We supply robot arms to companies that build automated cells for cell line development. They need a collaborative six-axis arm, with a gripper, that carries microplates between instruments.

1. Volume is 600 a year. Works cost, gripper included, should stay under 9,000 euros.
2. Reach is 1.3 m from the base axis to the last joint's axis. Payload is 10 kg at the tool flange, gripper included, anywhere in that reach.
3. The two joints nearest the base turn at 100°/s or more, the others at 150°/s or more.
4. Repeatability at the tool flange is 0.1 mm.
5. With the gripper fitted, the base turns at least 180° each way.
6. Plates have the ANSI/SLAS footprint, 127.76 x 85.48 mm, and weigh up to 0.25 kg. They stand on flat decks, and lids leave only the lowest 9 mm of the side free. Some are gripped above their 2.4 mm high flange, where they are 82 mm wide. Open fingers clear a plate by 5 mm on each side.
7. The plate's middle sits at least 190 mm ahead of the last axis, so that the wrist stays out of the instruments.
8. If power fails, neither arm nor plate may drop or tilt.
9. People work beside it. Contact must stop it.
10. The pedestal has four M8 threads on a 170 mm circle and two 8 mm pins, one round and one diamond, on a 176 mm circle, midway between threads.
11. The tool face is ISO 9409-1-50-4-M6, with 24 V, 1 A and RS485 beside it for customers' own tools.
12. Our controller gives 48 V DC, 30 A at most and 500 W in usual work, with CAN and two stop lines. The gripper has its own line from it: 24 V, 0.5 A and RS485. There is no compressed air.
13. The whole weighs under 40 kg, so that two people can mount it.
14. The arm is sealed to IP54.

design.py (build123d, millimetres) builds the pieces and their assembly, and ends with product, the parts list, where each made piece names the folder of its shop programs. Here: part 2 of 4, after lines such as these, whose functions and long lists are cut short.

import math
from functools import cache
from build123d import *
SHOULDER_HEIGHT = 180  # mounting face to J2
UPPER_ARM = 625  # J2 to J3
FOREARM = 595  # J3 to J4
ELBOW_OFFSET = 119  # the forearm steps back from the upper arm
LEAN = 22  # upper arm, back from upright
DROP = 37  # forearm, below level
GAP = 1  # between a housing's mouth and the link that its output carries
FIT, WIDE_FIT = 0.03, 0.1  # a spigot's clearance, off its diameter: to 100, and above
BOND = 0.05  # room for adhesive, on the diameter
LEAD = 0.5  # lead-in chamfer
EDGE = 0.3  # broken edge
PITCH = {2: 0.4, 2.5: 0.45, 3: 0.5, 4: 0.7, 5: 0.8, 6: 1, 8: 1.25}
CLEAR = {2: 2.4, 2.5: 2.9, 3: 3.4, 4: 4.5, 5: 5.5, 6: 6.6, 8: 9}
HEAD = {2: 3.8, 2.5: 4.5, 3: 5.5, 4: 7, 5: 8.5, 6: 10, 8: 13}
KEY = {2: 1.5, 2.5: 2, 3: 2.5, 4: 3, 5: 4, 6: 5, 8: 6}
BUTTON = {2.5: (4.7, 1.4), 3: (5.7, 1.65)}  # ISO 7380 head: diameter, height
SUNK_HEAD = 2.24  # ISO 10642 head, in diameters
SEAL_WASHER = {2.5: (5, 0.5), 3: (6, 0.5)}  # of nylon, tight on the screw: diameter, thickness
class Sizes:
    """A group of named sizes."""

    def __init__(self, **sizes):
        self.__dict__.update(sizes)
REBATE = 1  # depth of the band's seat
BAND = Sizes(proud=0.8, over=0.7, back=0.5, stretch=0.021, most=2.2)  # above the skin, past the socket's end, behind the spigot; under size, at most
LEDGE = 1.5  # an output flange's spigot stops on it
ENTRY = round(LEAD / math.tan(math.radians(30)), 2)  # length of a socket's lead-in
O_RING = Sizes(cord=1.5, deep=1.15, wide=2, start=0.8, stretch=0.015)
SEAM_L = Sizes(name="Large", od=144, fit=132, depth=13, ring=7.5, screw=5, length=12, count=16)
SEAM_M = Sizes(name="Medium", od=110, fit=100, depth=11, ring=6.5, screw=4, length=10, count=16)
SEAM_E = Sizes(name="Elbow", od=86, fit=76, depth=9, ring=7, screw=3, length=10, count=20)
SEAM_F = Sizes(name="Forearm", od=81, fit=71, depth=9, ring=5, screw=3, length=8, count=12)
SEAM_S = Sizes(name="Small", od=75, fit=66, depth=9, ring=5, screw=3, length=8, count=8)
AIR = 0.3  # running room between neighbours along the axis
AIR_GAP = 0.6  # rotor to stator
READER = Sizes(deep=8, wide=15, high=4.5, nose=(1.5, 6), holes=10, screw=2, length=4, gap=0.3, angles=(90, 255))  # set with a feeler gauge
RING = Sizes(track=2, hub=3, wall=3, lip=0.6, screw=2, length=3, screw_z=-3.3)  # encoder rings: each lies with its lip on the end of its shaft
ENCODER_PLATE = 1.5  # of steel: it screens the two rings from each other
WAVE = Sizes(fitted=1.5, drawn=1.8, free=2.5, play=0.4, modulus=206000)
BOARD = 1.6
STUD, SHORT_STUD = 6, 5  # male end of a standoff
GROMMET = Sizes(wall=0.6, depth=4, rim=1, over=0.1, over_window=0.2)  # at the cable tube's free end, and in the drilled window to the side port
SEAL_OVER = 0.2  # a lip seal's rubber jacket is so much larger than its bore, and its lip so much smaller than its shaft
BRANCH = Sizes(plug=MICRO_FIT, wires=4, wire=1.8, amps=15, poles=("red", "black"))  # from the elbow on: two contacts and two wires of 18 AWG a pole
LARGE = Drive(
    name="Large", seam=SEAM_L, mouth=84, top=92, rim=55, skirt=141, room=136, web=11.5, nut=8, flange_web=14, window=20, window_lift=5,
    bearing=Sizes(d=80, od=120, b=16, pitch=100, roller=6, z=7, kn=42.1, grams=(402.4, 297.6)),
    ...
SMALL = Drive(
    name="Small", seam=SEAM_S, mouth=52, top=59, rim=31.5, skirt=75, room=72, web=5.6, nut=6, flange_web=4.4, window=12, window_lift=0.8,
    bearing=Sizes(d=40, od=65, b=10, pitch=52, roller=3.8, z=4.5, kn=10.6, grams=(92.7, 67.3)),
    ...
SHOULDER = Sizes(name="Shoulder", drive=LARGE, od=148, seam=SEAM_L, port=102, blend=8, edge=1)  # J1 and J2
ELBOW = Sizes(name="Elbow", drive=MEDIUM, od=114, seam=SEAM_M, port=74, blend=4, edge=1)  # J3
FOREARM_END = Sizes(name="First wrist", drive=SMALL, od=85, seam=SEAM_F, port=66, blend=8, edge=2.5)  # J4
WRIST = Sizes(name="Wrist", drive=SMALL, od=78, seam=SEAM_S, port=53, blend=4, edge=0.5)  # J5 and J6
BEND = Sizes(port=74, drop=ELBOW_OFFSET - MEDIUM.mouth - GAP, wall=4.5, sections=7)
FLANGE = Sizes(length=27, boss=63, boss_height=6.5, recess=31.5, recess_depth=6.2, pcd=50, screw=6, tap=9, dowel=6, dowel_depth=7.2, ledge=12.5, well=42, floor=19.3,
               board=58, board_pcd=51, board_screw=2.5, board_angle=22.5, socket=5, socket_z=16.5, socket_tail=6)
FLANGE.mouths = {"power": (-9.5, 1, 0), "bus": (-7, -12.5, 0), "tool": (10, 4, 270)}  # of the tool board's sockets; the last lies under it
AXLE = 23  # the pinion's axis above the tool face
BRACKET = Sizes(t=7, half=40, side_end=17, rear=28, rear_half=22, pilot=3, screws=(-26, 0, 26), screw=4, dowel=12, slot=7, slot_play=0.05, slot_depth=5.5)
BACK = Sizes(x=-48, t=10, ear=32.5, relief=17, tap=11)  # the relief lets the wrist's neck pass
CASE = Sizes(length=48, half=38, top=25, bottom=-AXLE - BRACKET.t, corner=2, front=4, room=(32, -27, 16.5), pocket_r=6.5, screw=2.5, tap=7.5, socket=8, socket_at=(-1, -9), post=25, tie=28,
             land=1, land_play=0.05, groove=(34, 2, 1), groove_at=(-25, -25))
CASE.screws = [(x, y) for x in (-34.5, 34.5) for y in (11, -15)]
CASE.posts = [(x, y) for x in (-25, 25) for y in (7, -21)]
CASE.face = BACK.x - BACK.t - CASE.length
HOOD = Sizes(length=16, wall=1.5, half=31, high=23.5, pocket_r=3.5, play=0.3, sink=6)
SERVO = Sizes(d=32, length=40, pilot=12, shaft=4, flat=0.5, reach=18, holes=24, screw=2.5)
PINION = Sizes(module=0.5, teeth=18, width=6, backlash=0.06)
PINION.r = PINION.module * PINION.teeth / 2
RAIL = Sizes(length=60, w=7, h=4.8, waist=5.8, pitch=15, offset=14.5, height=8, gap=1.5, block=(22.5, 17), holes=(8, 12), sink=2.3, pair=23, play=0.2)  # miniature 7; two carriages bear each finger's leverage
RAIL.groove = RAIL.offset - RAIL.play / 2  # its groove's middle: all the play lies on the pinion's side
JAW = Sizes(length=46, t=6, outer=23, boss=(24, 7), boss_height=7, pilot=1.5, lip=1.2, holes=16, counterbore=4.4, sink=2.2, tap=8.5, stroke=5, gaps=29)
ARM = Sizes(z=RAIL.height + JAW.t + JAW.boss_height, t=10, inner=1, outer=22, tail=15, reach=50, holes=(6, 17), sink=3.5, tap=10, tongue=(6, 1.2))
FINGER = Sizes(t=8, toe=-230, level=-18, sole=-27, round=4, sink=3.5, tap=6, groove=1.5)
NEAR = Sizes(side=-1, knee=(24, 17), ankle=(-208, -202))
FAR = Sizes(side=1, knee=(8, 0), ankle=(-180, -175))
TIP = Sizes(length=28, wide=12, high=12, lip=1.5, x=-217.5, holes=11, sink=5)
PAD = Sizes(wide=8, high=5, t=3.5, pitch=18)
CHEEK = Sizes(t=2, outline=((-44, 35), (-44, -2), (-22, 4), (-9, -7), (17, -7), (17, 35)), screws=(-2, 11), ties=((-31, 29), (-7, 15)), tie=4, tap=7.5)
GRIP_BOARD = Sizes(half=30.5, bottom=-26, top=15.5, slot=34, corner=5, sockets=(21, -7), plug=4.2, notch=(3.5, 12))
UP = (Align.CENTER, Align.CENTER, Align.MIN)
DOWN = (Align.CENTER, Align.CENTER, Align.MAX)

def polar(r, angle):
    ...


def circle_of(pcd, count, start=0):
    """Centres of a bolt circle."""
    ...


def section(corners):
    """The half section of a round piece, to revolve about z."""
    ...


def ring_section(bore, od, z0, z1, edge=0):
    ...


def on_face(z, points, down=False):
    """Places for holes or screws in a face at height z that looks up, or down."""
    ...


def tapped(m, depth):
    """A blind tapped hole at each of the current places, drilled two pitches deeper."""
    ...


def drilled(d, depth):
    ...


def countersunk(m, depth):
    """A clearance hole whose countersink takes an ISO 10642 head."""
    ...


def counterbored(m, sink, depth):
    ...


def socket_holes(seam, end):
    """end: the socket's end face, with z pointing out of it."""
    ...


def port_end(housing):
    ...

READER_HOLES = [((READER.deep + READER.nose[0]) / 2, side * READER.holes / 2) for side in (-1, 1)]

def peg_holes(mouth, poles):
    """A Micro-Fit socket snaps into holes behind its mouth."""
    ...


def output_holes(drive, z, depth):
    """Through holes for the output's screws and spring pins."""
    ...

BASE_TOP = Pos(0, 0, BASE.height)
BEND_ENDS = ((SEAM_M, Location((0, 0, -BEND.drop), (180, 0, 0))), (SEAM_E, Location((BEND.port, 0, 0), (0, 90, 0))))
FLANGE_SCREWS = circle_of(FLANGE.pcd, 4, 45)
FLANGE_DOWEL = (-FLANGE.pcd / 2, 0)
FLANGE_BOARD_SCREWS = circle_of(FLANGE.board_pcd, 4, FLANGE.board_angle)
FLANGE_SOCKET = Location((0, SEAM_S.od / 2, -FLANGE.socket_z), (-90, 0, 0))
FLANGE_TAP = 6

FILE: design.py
def tool_flange_profile():
    seam, face, step = SEAM_S, -FLANGE.length, FLANGE.boss_height - FLANGE.length
    r, seat, room, recess = seam.od / 2, seam.od / 2 - REBATE, seam.fit / 2 - LEDGE, FLANGE.recess / 2
    return [(0, face + FLANGE.recess_depth), (recess, face + FLANGE.recess_depth), (recess, face, LEAD), (FLANGE.boss / 2, face, LEAD), (FLANGE.boss / 2, step), (r, step, LEAD),
            (r, -seam.depth - BAND.back), (seat, -seam.depth - BAND.back), (seat, 0), (seam.fit / 2 + LEAD, 0), (seam.fit / 2, -ENTRY), (seam.fit / 2, -seam.depth), (room, -seam.depth),
            (room, -FLANGE.ledge), (FLANGE.well / 2, -FLANGE.ledge), (FLANGE.well / 2, -FLANGE.floor), (0, -FLANGE.floor)]


@cache
def make_tool_flange():
    with BuildPart() as flange:
        revolve(section(tool_flange_profile()), Axis.Z)
        with Locations(*socket_holes(SEAM_S, Location())):
            countersunk(SEAM_S.screw, (SEAM_S.od - SEAM_S.fit) / 2)
        with Locations(*on_face(-FLANGE.length, FLANGE_SCREWS, down=True)):
            tapped(FLANGE.screw, FLANGE.tap)
        with Locations(*on_face(-FLANGE.length, [FLANGE_DOWEL], down=True)):
            drilled(FLANGE.dowel, FLANGE.dowel_depth)
        with Locations(*on_face(-FLANGE.ledge, FLANGE_BOARD_SCREWS)):
            tapped(FLANGE.board_screw, FLANGE_TAP)
        with Locations(FLANGE_SOCKET):
            drilled(FLANGE.socket, (SEAM_S.od - FLANGE.well) / 2 + 1)
    return flange.part


@cache
def make_tool_board():
    with BuildPart() as board:
        with BuildSketch():
            Circle(FLANGE.board / 2)
            with Locations(*FLANGE_BOARD_SCREWS):
                Circle(FLANGE.board_screw / 2 + 0.1, mode=Mode.SUBTRACT)
            peg_holes(FLANGE.mouths["power"], BRANCH.wires)
        extrude(amount=BOARD)
    return board.part


# ================================================================ gripper
BRACKET_SCREWS = [(BACK.x - BACK.t / 2, y) for y in BRACKET.screws]
CHEEK_HOLES = [Location((x, -BRACKET.half, -BRACKET.t / 2), (90, 0, 0)) for x in CHEEK.screws]
BACK_HOLES = [Location((x, -AXLE, -CASE.length - BACK.t / 2), (90, 0, 0)) for x in BRACKET.screws]
CASE_SOCKET = Location((CASE.half, *CASE.socket_at), (0, 90, 0))
CASE_GROOVE = Plane.YZ.offset(CASE.half).location * Pos(*CASE.groove_at)
RAIL_HOLES = [((k - 1.5) * RAIL.pitch, 0) for k in range(4)]
RAIL_SCREWS = [(x, side * RAIL.offset) for side in (1, -1) for x, _ in RAIL_HOLES]
SERVO_SCREWS = circle_of(SERVO.holes, 2)
CARRIAGE_HOLES = [(sx * RAIL.holes[0] / 2, sy * RAIL.holes[1] / 2) for sx in (-1, 1) for sy in (-1, 1)]
CARRIAGES = [(side * RAIL.pair / 2, RAIL.offset) for side in (-1, 1)]
JAW_SCREWS = [(x + u, y + v) for u, v in CARRIAGES for x, y in CARRIAGE_HOLES]
JAW_SUNK_SCREWS = [(x, y) for x, y in JAW_SCREWS if y < RAIL.offset]
JAW_HOLES = [(side * JAW.holes / 2, RAIL.offset) for side in (-1, 1)]
ARM_END_HOLES = [Location((ARM.reach + ARM.tongue[1], y, ARM.z + ARM.t / 2), (0, 90, 0)) for y in ARM.holes]
ARM_REBATE = (ARM.t - ARM.tongue[0] + FIT) / 2  # on each side of the tongue, which keeps the finger level
TIP_HOLES = [(side * TIP.holes / 2, 0) for side in (-1, 1)]


@cache
def bracket_outline():
    front = BACK.x - BACK.t
    with BuildSketch() as outline:
        Polygon((front, -BRACKET.half), (BRACKET.side_end, -BRACKET.half), (BRACKET.rear, -BRACKET.rear_half), (BRACKET.rear, BRACKET.rear_half),
                (BRACKET.side_end, BRACKET.half), (front, BRACKET.half), align=None)
    return outline.sketch


def dowel_slot():
    """It points at the pilot, so that the pilot alone centres the bracket and the dowel only clocks it. Its floor keeps the dowel in."""
    with BuildSketch() as slot:
        with Locations(FLANGE_DOWEL):
            SlotOverall(BRACKET.slot, FLANGE.dowel + BRACKET.slot_play)
    return slot.sketch


@cache
def make_gripper_bracket():
    with BuildPart() as bracket:
        extrude(bracket_outline(), -BRACKET.t)
        Cylinder((FLANGE.recess - FIT) / 2, BRACKET.pilot, align=UP)
        chamfer(bracket.edges().sort_by(Axis.Z)[-1], LEAD)
        with Locations(*on_face(-BRACKET.t, FLANGE_SCREWS, down=True)):
            countersunk(FLANGE.screw, BRACKET.t)
        with Locations(*on_face(-BRACKET.t, BRACKET_SCREWS, down=True)):
            countersunk(BRACKET.screw, BRACKET.t)
        extrude(dowel_slot(), -BRACKET.slot_depth, mode=Mode.SUBTRACT)
        with Locations(*CHEEK_HOLES):
            tapped(3, CHEEK.tap)
    return bracket.part


@cache
def cheek_outline():
    with BuildSketch() as outline:
        Polygon(*CHEEK.outline, align=None)
        fillet(outline.vertices(), 1.5)
        with Locations(*[(x, -BRACKET.t / 2) for x in CHEEK.screws]):
            Circle(CLEAR[3] / 2, mode=Mode.SUBTRACT)
        with Locations(*CHEEK.ties):
            Circle(CHEEK.tie / 2, mode=Mode.SUBTRACT)
    return outline.sketch


@cache
def make_cable_cheek():
    with BuildPart() as cheek:
        extrude(cheek_outline(), CHEEK.t)
    return cheek.part


@cache
def back_outline():
    with BuildSketch() as outline:
        with Locations((0, -AXLE)):
            Rectangle(2 * BRACKET.half, AXLE + CASE.top, align=(Align.CENTER, Align.MIN))
        with Locations((0, BACK.relief)):
            RectangleRounded(2 * BACK.ear, CASE.top, 5.5, align=(Align.CENTER, Align.MIN), mode=Mode.SUBTRACT)
    return outline.sketch


@cache
def make_gripper_back():
    with BuildPart() as back:
        extrude(Pos(0, 0, -CASE.length) * back_outline(), -BACK.t)
        with Locations(*on_face(-CASE.length - BACK.t, CASE.screws, down=True)):
            counterbored(CASE.screw, BACK.t - HOOD.sink, BACK.t)
        with Locations(*BACK_HOLES):
            tapped(BRACKET.screw, BACK.tap)
    return back.part


def rounded_box(half, bottom, top, r):
    with BuildSketch() as outline:
        with Locations((0, (bottom + top) / 2)):
            RectangleRounded(2 * half, top - bottom, r)
    return outline.sketch


def case_outline():
    return rounded_box(CASE.half, CASE.bottom, CASE.top, CASE.corner)


def case_land():
    """It centres the hood; the rails lie in two grooves across it, screwed down against the outer walls, which set the racks' distance from the pinion."""
    return rounded_box(HOOD.half - CASE.land_play, CASE.land_play - HOOD.high, HOOD.high - CASE.land_play, HOOD.pocket_r)


@cache
def make_gripper_case():
    groove_length, groove_width, groove_depth = CASE.groove
    with BuildPart() as case:
        extrude(case_outline(), -CASE.length)
        extrude(case_land(), CASE.land)
        with Locations((0, RAIL.groove), (0, -RAIL.groove)):
            Box(2 * CASE.half, RAIL.w + RAIL.play, CASE.land, align=UP, mode=Mode.SUBTRACT)
        with BuildSketch(CASE_GROOVE):
            SlotOverall(groove_length, groove_width, rotation=90)
        extrude(amount=-groove_depth, mode=Mode.SUBTRACT)
        extrude(Pos(0, 0, -CASE.front) * rounded_box(*CASE.room, CASE.pocket_r), -CASE.length, mode=Mode.SUBTRACT)
        for points, d in (([(0, 0)], SERVO.pilot), (RAIL_SCREWS, 2), (CASE.posts, CASE.screw)):
            with Locations(*on_face(CASE.land, points)):
                drilled(d, CASE.land + CASE.front)
        with Locations(*on_face(CASE.land, SERVO_SCREWS)):
            counterbored(SERVO.screw, CASE.land, CASE.land + CASE.front)
        with Locations(*on_face(0, CASE.screws), *on_face(-CASE.length, CASE.screws, down=True)):
            tapped(CASE.screw, CASE.tap)
        with Locations(CASE_SOCKET):
            drilled(CASE.socket, CASE.half - CASE.room[0])
    return case.part


def hood_slots():
    """The jaws' bosses run in them and stop at their ends."""
    with BuildSketch() as slots:
        with Locations((0, RAIL.offset), (0, -RAIL.offset)):
            SlotOverall(JAW.boss[0] + 2 * JAW.stroke + 0.1, JAW.boss[1] + 2 * HOOD.play)
    return slots.sketch


@cache
def make_gripper_hood():
    with BuildPart() as hood:
        extrude(case_outline(), HOOD.length)
        extrude(rounded_box(HOOD.half, -HOOD.high, HOOD.high, HOOD.pocket_r), HOOD.length - HOOD.wall, mode=Mode.SUBTRACT)
        extrude(hood_slots(), HOOD.length, mode=Mode.SUBTRACT)
        with Locations(*on_face(HOOD.length, CASE.screws)):
            counterbored(CASE.screw, HOOD.sink, HOOD.length)
    return hood.part


def pinion_flank(steps=4):
    """Radii and half angles along one involute flank, 20 degrees, from root to tip."""
    m, pressure = PINION.module, math.radians(20)
    base = PINION.r * math.cos(pressure)
    at_base = (math.pi * m - PINION.backlash * 2) / (4 * PINION.r) + math.tan(pressure) - pressure
    radii = [base + (PINION.r + m - base) * k / steps for k in range(steps + 1)]
    return [(PINION.r - 1.25 * m, at_base)] + [(r, at_base - math.tan(math.acos(base / r)) + math.acos(base / r)) for r in radii]


def d_section(play=0):
    """The motor shaft with its flat."""
    with BuildSketch() as shape:
        Circle((SERVO.shaft + play) / 2)
        with Locations((SERVO.shaft - SERVO.flat + play / 2, 0)):
            Rectangle(SERVO.shaft, SERVO.shaft, mode=Mode.SUBTRACT)
    return shape.sketch


@cache
def make_pinion():
    tooth = [(r, -a) for r, a in pinion_flank()] + pinion_flank()[::-1]
    with BuildPart() as pinion:
        with BuildSketch():
            Polygon(*[polar(r, math.degrees(a) + 360 * k / PINION.teeth) for k in range(PINION.teeth) for r, a in tooth], align=None)
        extrude(amount=PINION.width)
        extrude(d_section(BOND), PINION.width, mode=Mode.SUBTRACT)
    return pinion.part


def jaw_outline():
    return rounded_box(JAW.length / 2, PINION.r - PINION.module, JAW.outer, 0.2)


def jaw_boss(play=FIT):
    """It reaches through the hood into a pocket of the finger arm."""
    with BuildSketch() as boss:
        with Locations((0, RAIL.offset)):
            SlotOverall(*(size - play for size in JAW.boss))
    return boss.sketch


JAW_LIP = RAIL.offset - RAIL.block[1] / 2  # the carriages' reference sides; the teeth press the jaw's lip against them
JAW_STEP = RAIL.offset + (RAIL.holes[1] - JAW.counterbore) / 2  # the outer screws' heads stand on an open step, where a DIN 974 counterbore would leave no wall


@cache
def make_jaw():
    m, lean = PINION.module, math.tan(math.radians(20))
    half, tip, root = math.pi * m / 4, PINION.r - m, PINION.r + 1.25 * m
    with BuildPart() as jaw:
        extrude(jaw_outline(), JAW.t)
        extrude(jaw_boss(), JAW.t + JAW.boss_height + JAW.pilot)
        extrude(jaw_outline(), -JAW.lip)
        with Locations((0, JAW_LIP)):
            Box(JAW.length, JAW.outer, JAW.lip, align=(Align.CENTER, Align.MIN, Align.MAX), mode=Mode.SUBTRACT)
        with BuildSketch(Plane.XY.offset(-JAW.lip)):  # the rack
            with GridLocations(math.pi * m, 1, JAW.gaps, 1):
                Polygon((-half - m * lean, tip), (half + m * lean, tip), (half - 1.25 * m * lean, root), (1.25 * m * lean - half, root), align=None)
        extrude(amount=JAW.lip + JAW.t, mode=Mode.SUBTRACT)
        with Locations((0, JAW_STEP, JAW.t)):
            Box(JAW.length, JAW.outer, JAW.sink, align=(Align.CENTER, Align.MIN, Align.MAX), mode=Mode.SUBTRACT)
        with Locations(*on_face(JAW.t, JAW_SCREWS)):
            drilled(CLEAR[2], JAW.t)
        with Locations(*on_face(JAW.t, JAW_SUNK_SCREWS)):
            drilled(JAW.counterbore, JAW.sink)
        with Locations(*on_face(JAW.t + JAW.boss_height + JAW.pilot, JAW_HOLES)):
            tapped(3, JAW.tap)
    return jaw.part


@cache
def arm_outline():
    with BuildSketch() as outline:
        with Locations((-ARM.tail, ARM.inner)):
            Rectangle(ARM.tail + ARM.reach + ARM.tongue[1], ARM.outer - ARM.inner, align=(Align.MIN, Align.MIN))
        fillet(outline.vertices().group_by(Axis.X)[0], 2)
    return outline.sketch


@cache
def make_finger_arm():
    with BuildPart() as arm:
        extrude(Pos(0, 0, ARM.z) * arm_outline(), ARM.t)
        extrude(Pos(0, 0, ARM.z) * jaw_boss(0), JAW.pilot, mode=Mode.SUBTRACT)
        with Locations((ARM.reach, 0, ARM.z), (ARM.reach, 0, ARM.z + ARM.t - ARM_REBATE)):
            Box(ARM.t, ARM.outer, ARM_REBATE, align=Align.MIN, mode=Mode.SUBTRACT)
        with Locations(*on_face(ARM.z + ARM.t, JAW_HOLES)):
            counterbored(3, ARM.sink, ARM.t)
        with Locations(*ARM_END_HOLES):
            tapped(3, ARM.tap)
    return arm.part


def finger_holes(finger):
    """Where it is screwed to its arm."""
    return [(CASE.face - ARM.z - ARM.t / 2, AXLE - finger.side * y) for y in ARM.holes]


def finger_face(finger):
    """Its outer face."""
    return FINGER.t if finger.side < 0 else 0


def finger_groove(finger):
    """For the arm's tongue, in the inner face: from above the finger down to the middle of its round end."""
    (x, _), heights = finger_holes(finger)[0], [AXLE - finger.side * y for y in (ARM.inner, ARM.outer)]
    return (x, max(heights) + ARM.tongue[0]), (x, min(heights))


FINGER_SOLE_HOLES = [Location((TIP.x + x, FINGER.sole, FINGER.t / 2), (90, 0, 0)) for x, _ in TIP_HOLES]


@cache
def finger_outline(finger):
    rear, top = CASE.face - ARM.z, AXLE + (ARM.outer if finger.side < 0 else -ARM.inner)
    front = rear - ARM.t
    with BuildSketch() as outline:
        Polygon((rear, top), (front, top), (front, finger.knee[0]), (finger.ankle[0], FINGER.level), (FINGER.toe, FINGER.level), (FINGER.toe, FINGER.sole),
                (finger.ankle[1], FINGER.sole), (rear, finger.knee[1]), align=None)
        fillet([v for v in outline.vertices() if v.X > FINGER.toe + 1 and v.Y < top - 1], FINGER.round)
    return outline.sketch


@cache
def make_finger(finger):
    with BuildPart() as blade:
        extrude(finger_outline(finger), FINGER.t)
        start, end = finger_groove(finger)
        with BuildSketch(Plane.XY.offset(FINGER.t - finger_face(finger))):
            SlotCenterPoint(Vector(start) / 2 + Vector(end) / 2, end, ARM.tongue[0])
        extrude(amount=FINGER.groove, both=True, mode=Mode.SUBTRACT)
        with Locations(*on_face(finger_face(finger), finger_holes(finger), down=finger.side > 0)):
            counterbored(3, FINGER.sink, FINGER.t)
        with Locations(*FINGER_SOLE_HOLES):
            tapped(3, FINGER.tap)
    return blade.part


def tip_outline():
    return rounded_box(TIP.length / 2, -TIP.wide / 2, TIP.wide / 2, 1)


@cache
def make_finger_tip():
    with BuildPart() as tip:
        extrude(Pos(0, 0, TIP.lip) * tip_outline(), -TIP.lip - TIP.high)
        Box(TIP.length, FINGER.t + FIT, TIP.lip, align=UP, mode=Mode.SUBTRACT)  # it straddles the finger
        with Locations(*on_face(-TIP.high, TIP_HOLES, down=True)):
            counterbored(3, TIP.sink, TIP.high)
    return tip.part


def pad_outline():
    return rounded_box(PAD.wide / 2, -PAD.high / 2, PAD.high / 2, 1)


@cache
def make_pad():
    with BuildPart() as pad:
        extrude(pad_outline(), PAD.t)
    return pad.part


@cache
def make_gripper_board():
    with BuildPart() as board:
        with BuildSketch():
            with Locations((0, (GRIP_BOARD.bottom + GRIP_BOARD.top) / 2)):
                RectangleRounded(2 * GRIP_BOARD.half, GRIP_BOARD.top - GRIP_BOARD.bottom, GRIP_BOARD.corner)
            with Locations((0, GRIP_BOARD.slot / 2)):  # it straddles the motor
                SlotCenterToCenter(GRIP_BOARD.slot, GRIP_BOARD.slot, rotation=90, mode=Mode.SUBTRACT)
            with Locations(*[(side * GRIP_BOARD.half, GRIP_BOARD.sockets[1]) for side in (-1, 1)]):  # the leads come through these notches to the open side
                RectangleRounded(2 * GRIP_BOARD.notch[0], GRIP_BOARD.notch[1], 1.5, mode=Mode.SUBTRACT)
            with Locations(*CASE.posts):
                Circle(CASE.screw / 2 + 0.1, mode=Mode.SUBTRACT)
        extrude(amount=BOARD)
    return board.part


# ================================================================ bought parts, to their catalogue sizes
def hexagon(flats, z, height, mode=Mode.ADD):
    with BuildSketch(Plane.XY.offset(z)) as six:
        RegularPolygon(flats / 2, 6, major_radius=False)
    extrude(six.sketch, height, mode=mode)


def shank(m, length):
    return [(0, -length), (m / 2, -length, 0.1 * m)]


@cache
def make_cap_screw(m, length):
    with BuildPart() as screw:
        revolve(section([*shank(m, length), (m / 2, 0), (HEAD[m] / 2, 0), (HEAD[m] / 2, m, 0.08 * m), (0, m)]), Axis.Z)
        hexagon(KEY[m], m, -0.55 * m, Mode.SUBTRACT)
    return screw.part


@cache
def make_countersunk_screw(m, length):
    r = SUNK_HEAD * m / 2
    with BuildPart() as screw:
        revolve(section([*shank(m, length), (m / 2, m / 2 - r), (r, 0), (0, 0)]), Axis.Z)
        hexagon({3: 2, 4: 2.5, 5: 3, 6: 4}[m], 0, -0.44 * m, Mode.SUBTRACT)
    return screw.part


@cache
def make_button_screw(m, length):
    r, high = BUTTON[m][0] / 2, BUTTON[m][1]
    with BuildPart() as screw:
        revolve(section([*shank(m, length), (m / 2, 0), (r, 0), (r, 0.15 * high), (0.85 * r, 0.55 * high), (0.45 * r, high), (0, high)]), Axis.Z)
        hexagon({2.5: 1.5, 3: 2}[m], high, -0.65 * high, Mode.SUBTRACT)
    return screw.part


def standoff_thread(m, length):
    return min(0.75 * length, 2 * m)


@cache
def make_standoff(m, flats, length, stud):
    with BuildPart() as post:
        Cylinder(0.59 * flats, length, align=UP)
        chamfer(post.edges().filter_by(GeomType.CIRCLE), 0.08 * flats)
        with BuildSketch():
            RegularPolygon(flats / 2, 6, major_radius=False, rotation=30)
        extrude(amount=length, mode=Mode.INTERSECT)
        with Locations((0, 0, length)):
            drilled(m, standoff_thread(m, length))
        Cylinder(m / 2 - 0.65 * PITCH[m], 1.5 * PITCH[m], align=DOWN)  # undercut
        with Locations((0, 0, -1.5 * PITCH[m])):
            Cylinder(m / 2, stud - 1.5 * PITCH[m], align=DOWN)
        chamfer(post.edges().group_by(Axis.Z)[0], 0.6 * PITCH[m])
    return post.part


@cache
def make_set_screw(m, length):
    with BuildPart() as screw:
        revolve(section([*shank(m, length), (m / 2, 0), (0, 0)]), Axis.Z)
        hexagon(0.45 * m, 0, -0.39 * length, Mode.SUBTRACT)
    return screw.part


@cache
def make_dowel(d, length):
    with BuildPart() as pin:
        revolve(section([(0, 0), (d / 2, 0, d / 12), (d / 2, length, d / 12), (0, length)]), Axis.Z)
    return pin.part


@cache
def make_spring_pin(d, length):
    """ISO 8752, as it sits in its hole."""
    with BuildPart() as pin:
        revolve(section([(0.3 * d, 0), (d / 2, 0, d / 8), (d / 2, length, d / 8), (0.3 * d, length)]), Axis.Z)
        Box(d, 0.08 * d, length, align=(Align.MIN, Align.CENTER, Align.MIN), mode=Mode.SUBTRACT)
    return pin.part


@cache
def make_wave_washer(od, size):
    """Drawn a little higher than it sits."""
    def wave(r):
        swing = (WAVE.drawn - size.t) / 2
        return Edge.make_spline([(*polar(r, angle), swing + swing * math.cos(math.radians(size.waves * angle))) for angle in range(0, 360, 5)], periodic=True)

    with BuildPart() as washer:
        extrude(Face.make_surface_from_curves(wave(od / 2 - size.wide), wave(od / 2)), size.t, dir=(0, 0, 1))
    return washer.part


@cache
def make_o_ring(bore):
    with BuildPart() as ring:
        Torus((bore + O_RING.cord) / 2, O_RING.cord / 2)
    return ring.part


@cache
def make_seal_washer(m):
    od, t = SEAL_WASHER[m]
    with BuildPart() as washer:
        revolve(ring_section(m, od, 0, t), Axis.Z)
    return washer.part


@cache
def make_roller_ring(drive, outer):
    """Crossed roller bearing; the row of rollers is drawn as a ridge on the inner ring."""
    b = drive.bearing
    p, h, c, edge = b.pitch / 2, 0.707 * b.roller, b.b / 2, 0.05 * b.b
    with BuildPart() as ring:
        if outer:
            revolve(section([(p + 0.25, 0), (b.od / 2, 0, edge), (b.od / 2, b.b, edge), (p + 0.25, b.b), (p + 0.25, c + h), (p + 0.25 + h, c), (p + 0.25, c - h)]), Axis.Z)
        else:
            revolve(section([(b.d / 2, 0, edge), (p - 0.25, 0), (p - 0.25, c - h), (p, c - h), (p + h, c), (p, c + h), (p - 0.25, c + h), (p - 0.25, b.b), (b.d / 2, b.b, edge)]), Axis.Z)
    return ring.part


@cache
def make_ball_ring(d, od, b, outer):
    """Thin deep groove bearing; the row of balls is drawn as a ridge on the inner ring."""
    p, ball = (d + od) / 4, (od - d) / 8
    with BuildPart() as ring:
        with BuildSketch(Plane.XZ):
            with Locations((od / 2 if outer else d / 2, 0)):
                Rectangle(1.4 * ball, b, align=(Align.MAX if outer else Align.MIN, Align.MIN))
            chamfer(vertices(), EDGE)
            with Locations((p, b / 2)):
                Circle(ball + 0.04 * outer, mode=Mode.SUBTRACT if outer else Mode.ADD)
        revolve(axis=Axis.Z)
    return ring.part


@cache
def make_lip_seal(d, od, width):
    """Its open side looks up."""
    r, h = (d - SEAL_OVER) / 2, (od - d) / 2 + SEAL_OVER
    shape = [(0.3, 0), (0.92, 0), (1, 0.1), (1, 0.9), (0.92, 1), (0.72, 1), (0.72, 0.3), (0.42, 0.3), (0.36, 0.9), (0.2, 0.9), (0, 0.7)]
    with BuildPart() as seal:
        revolve(section([(r + a * h, b * width) for a, b in shape]), Axis.Z)
    return seal.part


@cache
def make_grommet(bore, over):
    hole, r, rim = bore / 2 - GROMMET.wall, (bore + over) / 2, bore / 2 + GROMMET.rim
    with BuildPart() as grommet:
        revolve(section([(hole, -GROMMET.depth), (r, -GROMMET.depth, EDGE), (r, 0), (rim, 0), (rim, GROMMET.rim), (hole, GROMMET.rim, 0.7)]), Axis.Z)
    return grommet.part


@cache
def make_circlip(drive):
    s = drive.shaft
    wide = 0.1 * s.nose + 0.5
    with BuildPart() as clip:
        with BuildSketch():
            Circle(s.groove / 2 + wide)
            with Locations(*[(side * (wide * 0.8 + 0.5), s.groove / 2 + wide * 0.7) for side in (-1, 1)]):
                Circle(wide * 0.75)
                Circle(wide * 0.35, mode=Mode.SUBTRACT)
            Circle(s.groove / 2, mode=Mode.SUBTRACT)
            Rectangle(1.6, s.d, align=(Align.CENTER, Align.MIN), mode=Mode.SUBTRACT)
        extrude(amount=s.clip)
    return clip.part


def flatted_bore(d, flat):
    with BuildSketch() as bore:
        Circle(d / 2)
        Rectangle(d - 2 * flat, 2 * d, mode=Mode.INTERSECT)
    return bore.sketch


@cache
def make_circular_spline(drive):
    gear = drive.gear
    with BuildPart() as ring:  # the fine teeth are drawn as smooth faces
        revolve(section([(0.501 * gear.pd, 0), (gear.od / 2, 0, LEAD), (gear.od / 2, gear.w, LEAD), (0.501 * gear.pd, gear.w)]), Axis.Z)
        with Locations(*on_face(gear.w, circle_of(gear.pcd, gear.count))):
            drilled(gear.screw + 0.5, gear.w)
    return ring.part


@cache
def make_flexspline(drive):
    gear = drive.gear
    r, t, low, boss, bore = 0.4965 * gear.pd, 0.012 * gear.pd, -gear.cup, gear.boss / 2, gear.bore / 2
    with BuildPart() as cup:
        revolve(section([(bore, low), (boss, low), (boss, low + t / 2), (r - 4 * t, low + t / 2), (r - t / 2, low + 4 * t), (r - t / 2, -t), (r, 0), (r, gear.w), (r - 1.5 * t, gear.w),
                         (r - 1.5 * t, low + 4.5 * t), (r - 4.5 * t, low + 1.5 * t), (boss, low + 1.5 * t), (boss, low + gear.boss_t), (bore, low + gear.boss_t, EDGE)]), Axis.Z)
        output_holes(drive, 0, gear.cup)
    return cup.part


@cache
def make_wave_generator(drive):
    gear = drive.gear
    ball, mid, top = 0.07 * gear.pd, 0.41 * gear.pd, gear.w - AIR
    with BuildPart() as cam:  # its ellipse, a few tenths, is drawn round
        Cylinder(0.475 * gear.pd, top, align=UP)
        revolve(ring_section(2 * mid - 0.8 * ball, 2 * mid + 0.8 * ball, gear.w / 2, gear.w), Axis.Z, mode=Mode.SUBTRACT)
        with Locations(*on_face(gear.w / 2, circle_of(2 * mid, 23))):
            Sphere(0.38 * ball)
        extrude(flatted_bore(drive.shaft.nose, drive.shaft.flat), top, mode=Mode.SUBTRACT)
    return cam.part


def coil_sizes(motor):
    """Inner and outer radius of the winding, and the width of a slot."""
    return motor.gap_d / 2 + 1.3, motor.od / 2 - motor.rim, 0.5 * math.pi * motor.gap_d / motor.slots


@cache
def make_stator(drive):
    motor = drive.motor
    inner, outer, slot = coil_sizes(motor)
    with BuildPart() as stack:
        revolve(section([(motor.gap_d / 2, 0), (motor.od / 2, 0, EDGE), (motor.od / 2, motor.stack, EDGE), (motor.gap_d / 2, motor.stack)]), Axis.Z)
        with PolarLocations((inner + outer) / 2, motor.slots):
            Box(outer - inner - 0.6, slot, motor.stack, align=UP, mode=Mode.SUBTRACT)
        with PolarLocations(motor.gap_d / 2, motor.slots):  # slot mouths between the teeth
            Box(4, 1.2, motor.stack, align=UP, mode=Mode.SUBTRACT)
    return stack.part


@cache
def make_winding(drive):
    motor = drive.motor
    (inner, outer, slot), edge = coil_sizes(motor), 0.3 * motor.head
    with BuildPart() as coils:
        for z, head in ((0, -motor.head), (motor.stack, motor.head)):
            revolve(section([(inner, z), (outer, z), (outer, z + head, edge), (inner, z + head, edge)]), Axis.Z)
        with PolarLocations((inner + outer) / 2, motor.slots):
            Box(outer - inner - 1, slot - 0.4, motor.stack, align=UP)
    return coils.part


@cache
def make_rotor(drive):
    motor = drive.motor
    with BuildPart() as rotor:
        revolve(section([(motor.bore / 2, 0), (motor.gap_d / 2 - AIR_GAP, 0), (motor.gap_d / 2 - AIR_GAP, motor.stack), (motor.bore / 2, motor.stack, EDGE)]), Axis.Z)
        with PolarLocations(motor.gap_d / 2 - AIR_GAP, motor.poles):  # between the magnets
            Box(3, 0.8, motor.stack, align=UP, mode=Mode.SUBTRACT)
    return rotor.part


FRICTION = Sizes(plate=1.5, disc=2.2, hub=2.5, play=0.1, recess=1)


def brake_disc_radius(drive):
    return (drive.brake.pcd - CLEAR[drive.brake.screw]) / 2 - 2


@cache
def make_brake(drive):
    """Flange, armature and coil body of a slim spring-applied brake."""
    brake, bore = drive.brake, drive.shaft.tail / 2 + FRICTION.hub + 0.5
    r, slot, top, recess = brake.od / 2, brake_disc_radius(drive) + 0.8, FRICTION.plate + FRICTION.disc, (brake.pcd - CLEAR[brake.screw]) / 2 - 0.2
    with BuildPart() as body:
        revolve(section([(bore, 0), (r, 0), (r, top + 1.5), (r - 0.6, top + 1.5), (r - 0.6, top + 1.8), (r, top + 1.8), (r, brake.length, LEAD), (recess, brake.length),
                         (recess, brake.length - FRICTION.recess), (bore, brake.length - FRICTION.recess), (bore, top), (slot, top), (slot, FRICTION.plate), (bore, FRICTION.plate)]), Axis.Z)
        with Locations(*on_face(brake.length, circle_of(brake.pcd, 3))):
            drilled(CLEAR[brake.screw], brake.length)
    return body.part


@cache
def make_brake_disc(drive):
    hub, r = drive.shaft.tail / 2 + FRICTION.hub, brake_disc_radius(drive)
    low, high, top = FRICTION.plate + FRICTION.play, FRICTION.plate + FRICTION.disc - FRICTION.play, 0.6 * drive.brake.length
    with BuildPart() as disc:
        revolve(section([(0, AIR), (hub, AIR), (hub, low), (r, low), (r, high), (hub, high), (hub, top), (0, top)]), Axis.Z)
        extrude(flatted_bore(drive.shaft.tail + FIT, drive.shaft.flat + FIT / 2), top, mode=Mode.SUBTRACT)
    return disc.part


def ring_screw_at(r):
    """A place on the line of an encoder ring's set screw, looking outward."""
    return Location((r, 0, RING.screw_z), (0, 90, 0))


@cache
def make_encoder_ring(bore, od, lip):
    """From its top face down: the lip with its own bore, the magnetic track, and the hub with the set screw's hole."""
    hub, low = bore / 2 + RING.wall, -RING.track - RING.hub
    with BuildPart() as ring:
        revolve(section([(lip / 2, 0), (od / 2, 0), (od / 2, -RING.track), (hub, -RING.track), (hub, low), (bore / 2, low, EDGE), (bore / 2, -RING.lip), (lip / 2, -RING.lip)]), Axis.Z)
        with Locations(ring_screw_at(hub)):
            drilled(RING.screw, RING.wall + 1)
    return ring.part


@cache
def make_reader(hangs):
    """Its nose faces the track of its own ring only. The one that hangs has threads; both are screwed from above."""
    (reach, wide), top = READER.nose, 0 if hangs else READER.high
    with BuildPart() as reader:
        with Locations((reach, 0, top)):
            Box(READER.deep - reach, READER.wide, READER.high, align=(Align.MIN, Align.CENTER, Align.MAX))
        with Locations((0, 0, top - AIR * hangs)):
            Box(reach, wide, RING.track, align=(Align.MIN, Align.CENTER, Align.MAX))
        with Locations(*on_face(top, READER_HOLES)):
            if hangs:
                drilled(READER.screw, READER.high)
            else:
                counterbored(READER.screw, READER.high + ENCODER_PLATE - READER.length, READER.high)
    return reader.part


@cache
def make_panel_socket(thread, inside, flats, nose, length):
    """A round connector that screws into a wall; its hexagon stands on z = 0."""
    collar = round(0.25 * flats, 1)
    with BuildPart() as socket:
        Cylinder(thread / 2, inside, align=DOWN)
        hexagon(flats, 0, collar)
        Cylinder(nose / 2, length, align=UP)
        with Locations((0, 0, length)):
            drilled(0.75 * nose, (length - collar) / 2)
        with Locations(*on_face((length + collar) / 2, circle_of(0.42 * nose, 4, 45))):
            Cylinder(0.05 * nose, (length - collar) / 3, align=UP)
    return socket.part


PLUG = Sizes(nut=10, nut_z=3, nose=8, bore=7.8, knee=14, body=9, boot=6.5, length=34, slope=13)


@cache
def make_angled_plug():
    with BuildPart() as plug:
        revolve(section([(PLUG.bore / 2, PLUG.nut_z), (PLUG.nut / 2, PLUG.nut_z, LEAD), (PLUG.nut / 2, PLUG.knee + PLUG.nut / 2, 1.5), (0, PLUG.knee + PLUG.nut / 2), (0, PLUG.nose),
                         (PLUG.bore / 2, PLUG.nose)]), Axis.Z)
        with Locations(Location((0, 0, PLUG.knee), (0, 90, 0))):
            Cone(PLUG.body / 2, PLUG.boot / 2, PLUG.length, align=UP)
    return plug.part


def rail_section(play):
    w, n, h = RAIL.w / 2 + play, RAIL.waist / 2 + play, RAIL.h
    side = [(w, -play), (w, 0.45 * h), (n, 0.58 * h), (n, 0.68 * h), (w, 0.8 * h), (w, h + play)]
    with BuildSketch(Plane.YZ) as shape:
        Polygon(*side, *[(-y, z) for y, z in side[::-1]], align=None)
    return shape.sketch


@cache
def make_rail():
    with BuildPart() as rail:
        extrude(rail_section(0), RAIL.length / 2, both=True)
        with Locations(*on_face(RAIL.h, RAIL_HOLES)):
            counterbored(2, RAIL.sink, RAIL.h)
    return rail.part


@cache
def make_carriage():
    with BuildPart() as carriage:
        with Locations((0, 0, RAIL.gap)):
            Box(*RAIL.block, RAIL.height - RAIL.gap, align=UP)
        extrude(rail_section(0.05), RAIL.length / 2, both=True, mode=Mode.SUBTRACT)
        with Locations(*on_face(RAIL.height, CARRIAGE_HOLES)):
            drilled(2, 2.8)
    return carriage.part

@cache
def make_gear_motor():
    with BuildPart() as case:
        r, pilot, hole = SERVO.d / 2, SERVO.pilot / 2, SERVO.shaft / 2 + 0.03
        revolve(section([(0, -SERVO.length), (r, -SERVO.length, 1), (r, 0, LEAD), (pilot, 0), (pilot, 2, EDGE), (hole, 2), (hole, -8), (0, -8)]), Axis.Z)
        with Locations(*on_face(0, SERVO_SCREWS)):
            drilled(SERVO.screw, 5)
    return case.part


@cache
def make_gear_motor_shaft():
    with BuildPart() as shaft:
        with Locations((0, 0, -7.9)):
            Cylinder(SERVO.shaft / 2, 7.9 + SERVO.reach - PINION.width, align=UP)
        extrude(d_section(), SERVO.reach)
    return shaft.part


# ================================================================ where everything stands
X, Y, Z = Vector(1, 0, 0), Vector(0, 1, 0), Vector(0, 0, 1)
ALONG_UPPER = Z.rotate(Axis.Y, LEAN)
ALONG_FORE = (-X).rotate(Axis.Y, -DROP)
WRIST_STEP = SMALL.mouth + GAP + WRIST.port

# Where each joint's axis crosses that of its side port
P1 = Z * SHOULDER_HEIGHT
P2 = P1 + Y * (SHOULDER.port + GAP + LARGE.mouth)
P3 = P2 + ALONG_UPPER * UPPER_ARM
P_BEND = P3 - Y * ELBOW_OFFSET
P4 = P_BEND + ALONG_FORE * FOREARM
P5 = P4 + Y * WRIST_STEP
P6 = P5 - X * WRIST_STEP
TOOL_FACE = P6 - Z * (SMALL.mouth + GAP + FLANGE.length)


def frame(origin, z, x):
    return Plane(origin, x_dir=x, z_dir=z).location


def joint(name, housing, at, cap_way, port_way, output_way, held_by, turns, travel):
    """held_by: the link of its housing; turns: the link of its output."""
    mouth = at - cap_way * housing.drive.mouth
    return Sizes(name=name, housing=housing, drive=housing.drive, at=at, axis=cap_way, frame=frame(mouth, cap_way, port_way), output=frame(mouth, cap_way, output_way),
                 link={"housing": held_by, "output": turns, "rotor": f"{name} rotor"}, travel=travel)


LINKS = ["base", "turret", "upper arm", "forearm", "first wrist", "second wrist", "tool"]
ELBOW_FOLD = 90 + LEAN + DROP
JOINTS = J1, J2, J3, J4, J5, J6 = [
    joint("J1", SHOULDER, P1, Z, Y, Y, "turret", "base", [-360, 360]),
    joint("J2", SHOULDER, P2, Y, ALONG_UPPER, Z, "upper arm", "turret", [-360, 360]),
    joint("J3", ELBOW, P3, Y, -ALONG_UPPER, -ALONG_FORE, "upper arm", "forearm", [ELBOW_FOLD - 165, ELBOW_FOLD + 165]),
    joint("J4", FOREARM_END, P4, -Y, -ALONG_FORE, X, "forearm", "first wrist", [-360, 360]),
    joint("J5", WRIST, P5, X, -Y, Z, "first wrist", "second wrist", [-360, 360]),
    joint("J6", WRIST, P6, Z, X, X, "second wrist", "tool", [-360, 360])]

AT_UPPER = frame(P2 + ALONG_UPPER * SHOULDER.port, ALONG_UPPER, Y)
AT_BEND = frame(P_BEND, -Y, ALONG_FORE)
AT_FORE = frame(P_BEND + ALONG_FORE * BEND.port, ALONG_FORE, Y)
AT_FLANGE = Pos(P6 - Z * (SMALL.mouth + GAP))
AT_TOOL = Pos(TOOL_FACE)
AT_CASE = AT_TOOL * frame((CASE.face, 0, AXLE), -X, -Y)
AT_JAWS = [AT_CASE, AT_CASE * Rot(0, 0, 180)]
AT_FINGERS = [AT_TOOL * Plane.XZ.offset(ARM.reach).location, AT_TOOL * Plane.XZ.offset(-ARM.reach - FINGER.t).location]
AT_TIPS = [AT_TOOL * Pos(TIP.x, finger.side * (ARM.reach + FINGER.t / 2), FINGER.sole) * Rot(0, 0, 90 + 90 * finger.side) for finger in (NEAR, FAR)]
AT_PLUG = AT_CASE * CASE_SOCKET * Rot(0, 0, -PLUG.slope)
AT_GRIP_BOARD = AT_CASE * Pos(0, 0, -CASE.front - CASE.post) * Rot(0, 180, 0)  # its sockets face the case's open end

# Every seam from the base outward: its size, its socket's end face and the link that has the socket
SEAMS = [(SEAM_L, BASE_TOP, "base"), (SEAM_L, J1.frame * port_end(SHOULDER), "turret"), (SEAM_L, J2.frame * port_end(SHOULDER), "upper arm"),
         (SEAM_M, J3.frame * port_end(ELBOW), "upper arm"), (SEAM_M, AT_BEND * BEND_ENDS[0][1], "forearm"), (SEAM_E, AT_BEND * BEND_ENDS[1][1], "forearm"),
         (SEAM_F, J4.frame * port_end(FOREARM_END), "forearm"), (SEAM_S, J5.frame * port_end(WRIST), "first wrist"), (SEAM_S, J6.frame * port_end(WRIST), "second wrist"),
         (SEAM_S, AT_FLANGE, "tool")]

PIECES = {}  # name: its entry in product
SHAPES = {}
COPIES = {}  # name: the place and the body of each copy


def piece(name, shape, entry, body, places):
    """Enters copies of a piece, and gives their names."""
    PIECES[name], SHAPES[name] = entry, shape
    copies = COPIES.setdefault(name, [])
    copies += [(place, body) for place in places]
    return [f"{name}-{k + 1}" for k in range(len(copies) - len(places), len(copies))]


def placed(name):
    return [place * SHAPES[name] for place, _ in COPIES[name]]


def made(name, material, finish):
    return {"folder": name.lower().replace(" ", "_"), "material": material, "finish": finish}


def bought(name, material, finish, grams, **more):
    return {"bought": name, "material": material, "finish": finish, "grams": grams, **more}


def thread(m, start, end, male=False, pitch=None):
    return {"male": male, "d": m, "pitch": pitch or PITCH[m], "from": list(start), "to": list(end)}


def cap_screw(m, length):
    return make_cap_screw(m, length), {"bought": f"ISO4762 M{m}x{length}", "finish": "blackened steel"}


def countersunk_screw(m, length):
    return make_countersunk_screw(m, length), {"bought": f"ISO10642 M{m}x{length}", "finish": "blackened steel"}


def button_screw(m, length, finish="blackened steel"):
    return make_button_screw(m, length), {"bought": f"ISO7380 M{m}x{length}", "finish": finish}


def standoff(m, flats, length, stud=STUD):
    threads = [thread(m, (0, 0, -1.5 * PITCH[m]), (0, 0, -stud), male=True), thread(m, (0, 0, length), (0, 0, length - standoff_thread(m, length)))]
    return make_standoff(m, flats, length, stud), bought(f"male-female hexagon standoff M{m} x {length} + {stud}, {flats} across flats, brass", "brass", "brass",
                                                   round(0.00736 * flats ** 2 * length, 2), threads=threads)


def lip_seal(d, od, width):
    return make_lip_seal(d, od, width), bought(f"rotary shaft seal {d} x {od} x {width}, slim, nbr", "rubber NBR", "black rubber", round(0.001 * (od ** 2 - d ** 2) * width, 1))


def grommet(bore, over=GROMMET.over):
    return make_grommet(bore, over), bought(f"nylon push-in grommet with rounded rim, for a hole of {bore}", "PA6", "white plastic", 0.3)


def ball_ring(d, od, b, grams, outer):
    name = f"thin section bearing {d} x {od} x {b}, radial, sealed, clearance C3"
    return make_ball_ring(d, od, b, outer), bought(name, "bearing steel", "ground steel", grams[not outer])


def wave_washer(seat, size):
    od = seat - WAVE.play
    mean, bore = od - size.wide, od - 2 * size.wide
    rate = WAVE.modulus * size.wide * size.t ** 3 * size.waves ** 4 / (2.4 * mean ** 3) * od / bore
    name = f"wave spring washer {od:g} x {bore:g} x {size.t}, {size.waves} waves, {WAVE.free} high when free, {rate * (WAVE.free - WAVE.fitted):.0f} N at {WAVE.fitted}"
    return make_wave_washer(od, size), bought(name, "spring steel", "blackened steel", round(0.0247 * mean * size.wide * size.t, 1), flexible=True)


def spring_pin(d, length):
    return make_spring_pin(d, length), bought(f"slotted spring pin {d} x {length}, heavy duty, ISO 8752", "spring steel", "blackened steel", round(0.0038 * d ** 2 * length, 1))


def o_ring(root):
    name = f"O-ring {root / (1 + O_RING.stretch):.0f} x {O_RING.cord}, nbr 70"
    return make_o_ring(root), bought(name, "rubber NBR", "black rubber", round(0.003 * root * O_RING.cord ** 2, 1))


def seal_washer(m):
    od, t = SEAL_WASHER[m]
    return make_seal_washer(m), bought(f"nylon sealing washer {m} x {od} x {t}, self-retaining", "PA6", "black plastic", 0.01)


def encoder_ring(name, bore, od, lip):
    hole = thread(RING.screw, ring_screw_at(bore / 2 + RING.wall).position, ring_screw_at(bore / 2).position)
    grams = round(0.012 * (od ** 2 - bore ** 2) + 0.22 * (bore + RING.wall))
    return make_encoder_ring(bore, od, lip), bought(name, "stainless steel", "black magnetic rim on steel", grams, threads=[hole])


def panel_socket(name, m, pitch, inside, flats, nose, length, grams, finish="nickel"):
    return make_panel_socket(m, inside, flats, nose, length), bought(name, "brass", finish, grams, threads=[thread(m, (0, 0, 0), (0, 0, -inside), True, pitch)])


CASTING, BAR, STRONG, SHEET = "aluminium A356", "aluminium 6061-T6", "aluminium 7075-T6", "aluminium 5052-H32"  # the castings are A356-T6
SHIELD = "steel DC01"
WHITE, BLACK, DARK, BRIGHT = "#ecebe8 paint", "#1d1e20 paint", "#2a3234 plastic", "aluminium"
JOINS, ORDER = [], []


def join(first, second, how):
    JOINS.append([first[0], second[0], how])


def way_of(at, x=0, y=0, z=0):
    """A direction of the frame at, in the product's."""
    return [round(v, 6) for v in (at * Pos(x, y, z)).position - at.position]


def put(copies, way=None, travel=0):
    return {"put": copies, "from": way, "travel": travel} if way else {"put": copies}


def group(name, *steps):
    return {"group": name, "steps": list(steps)}
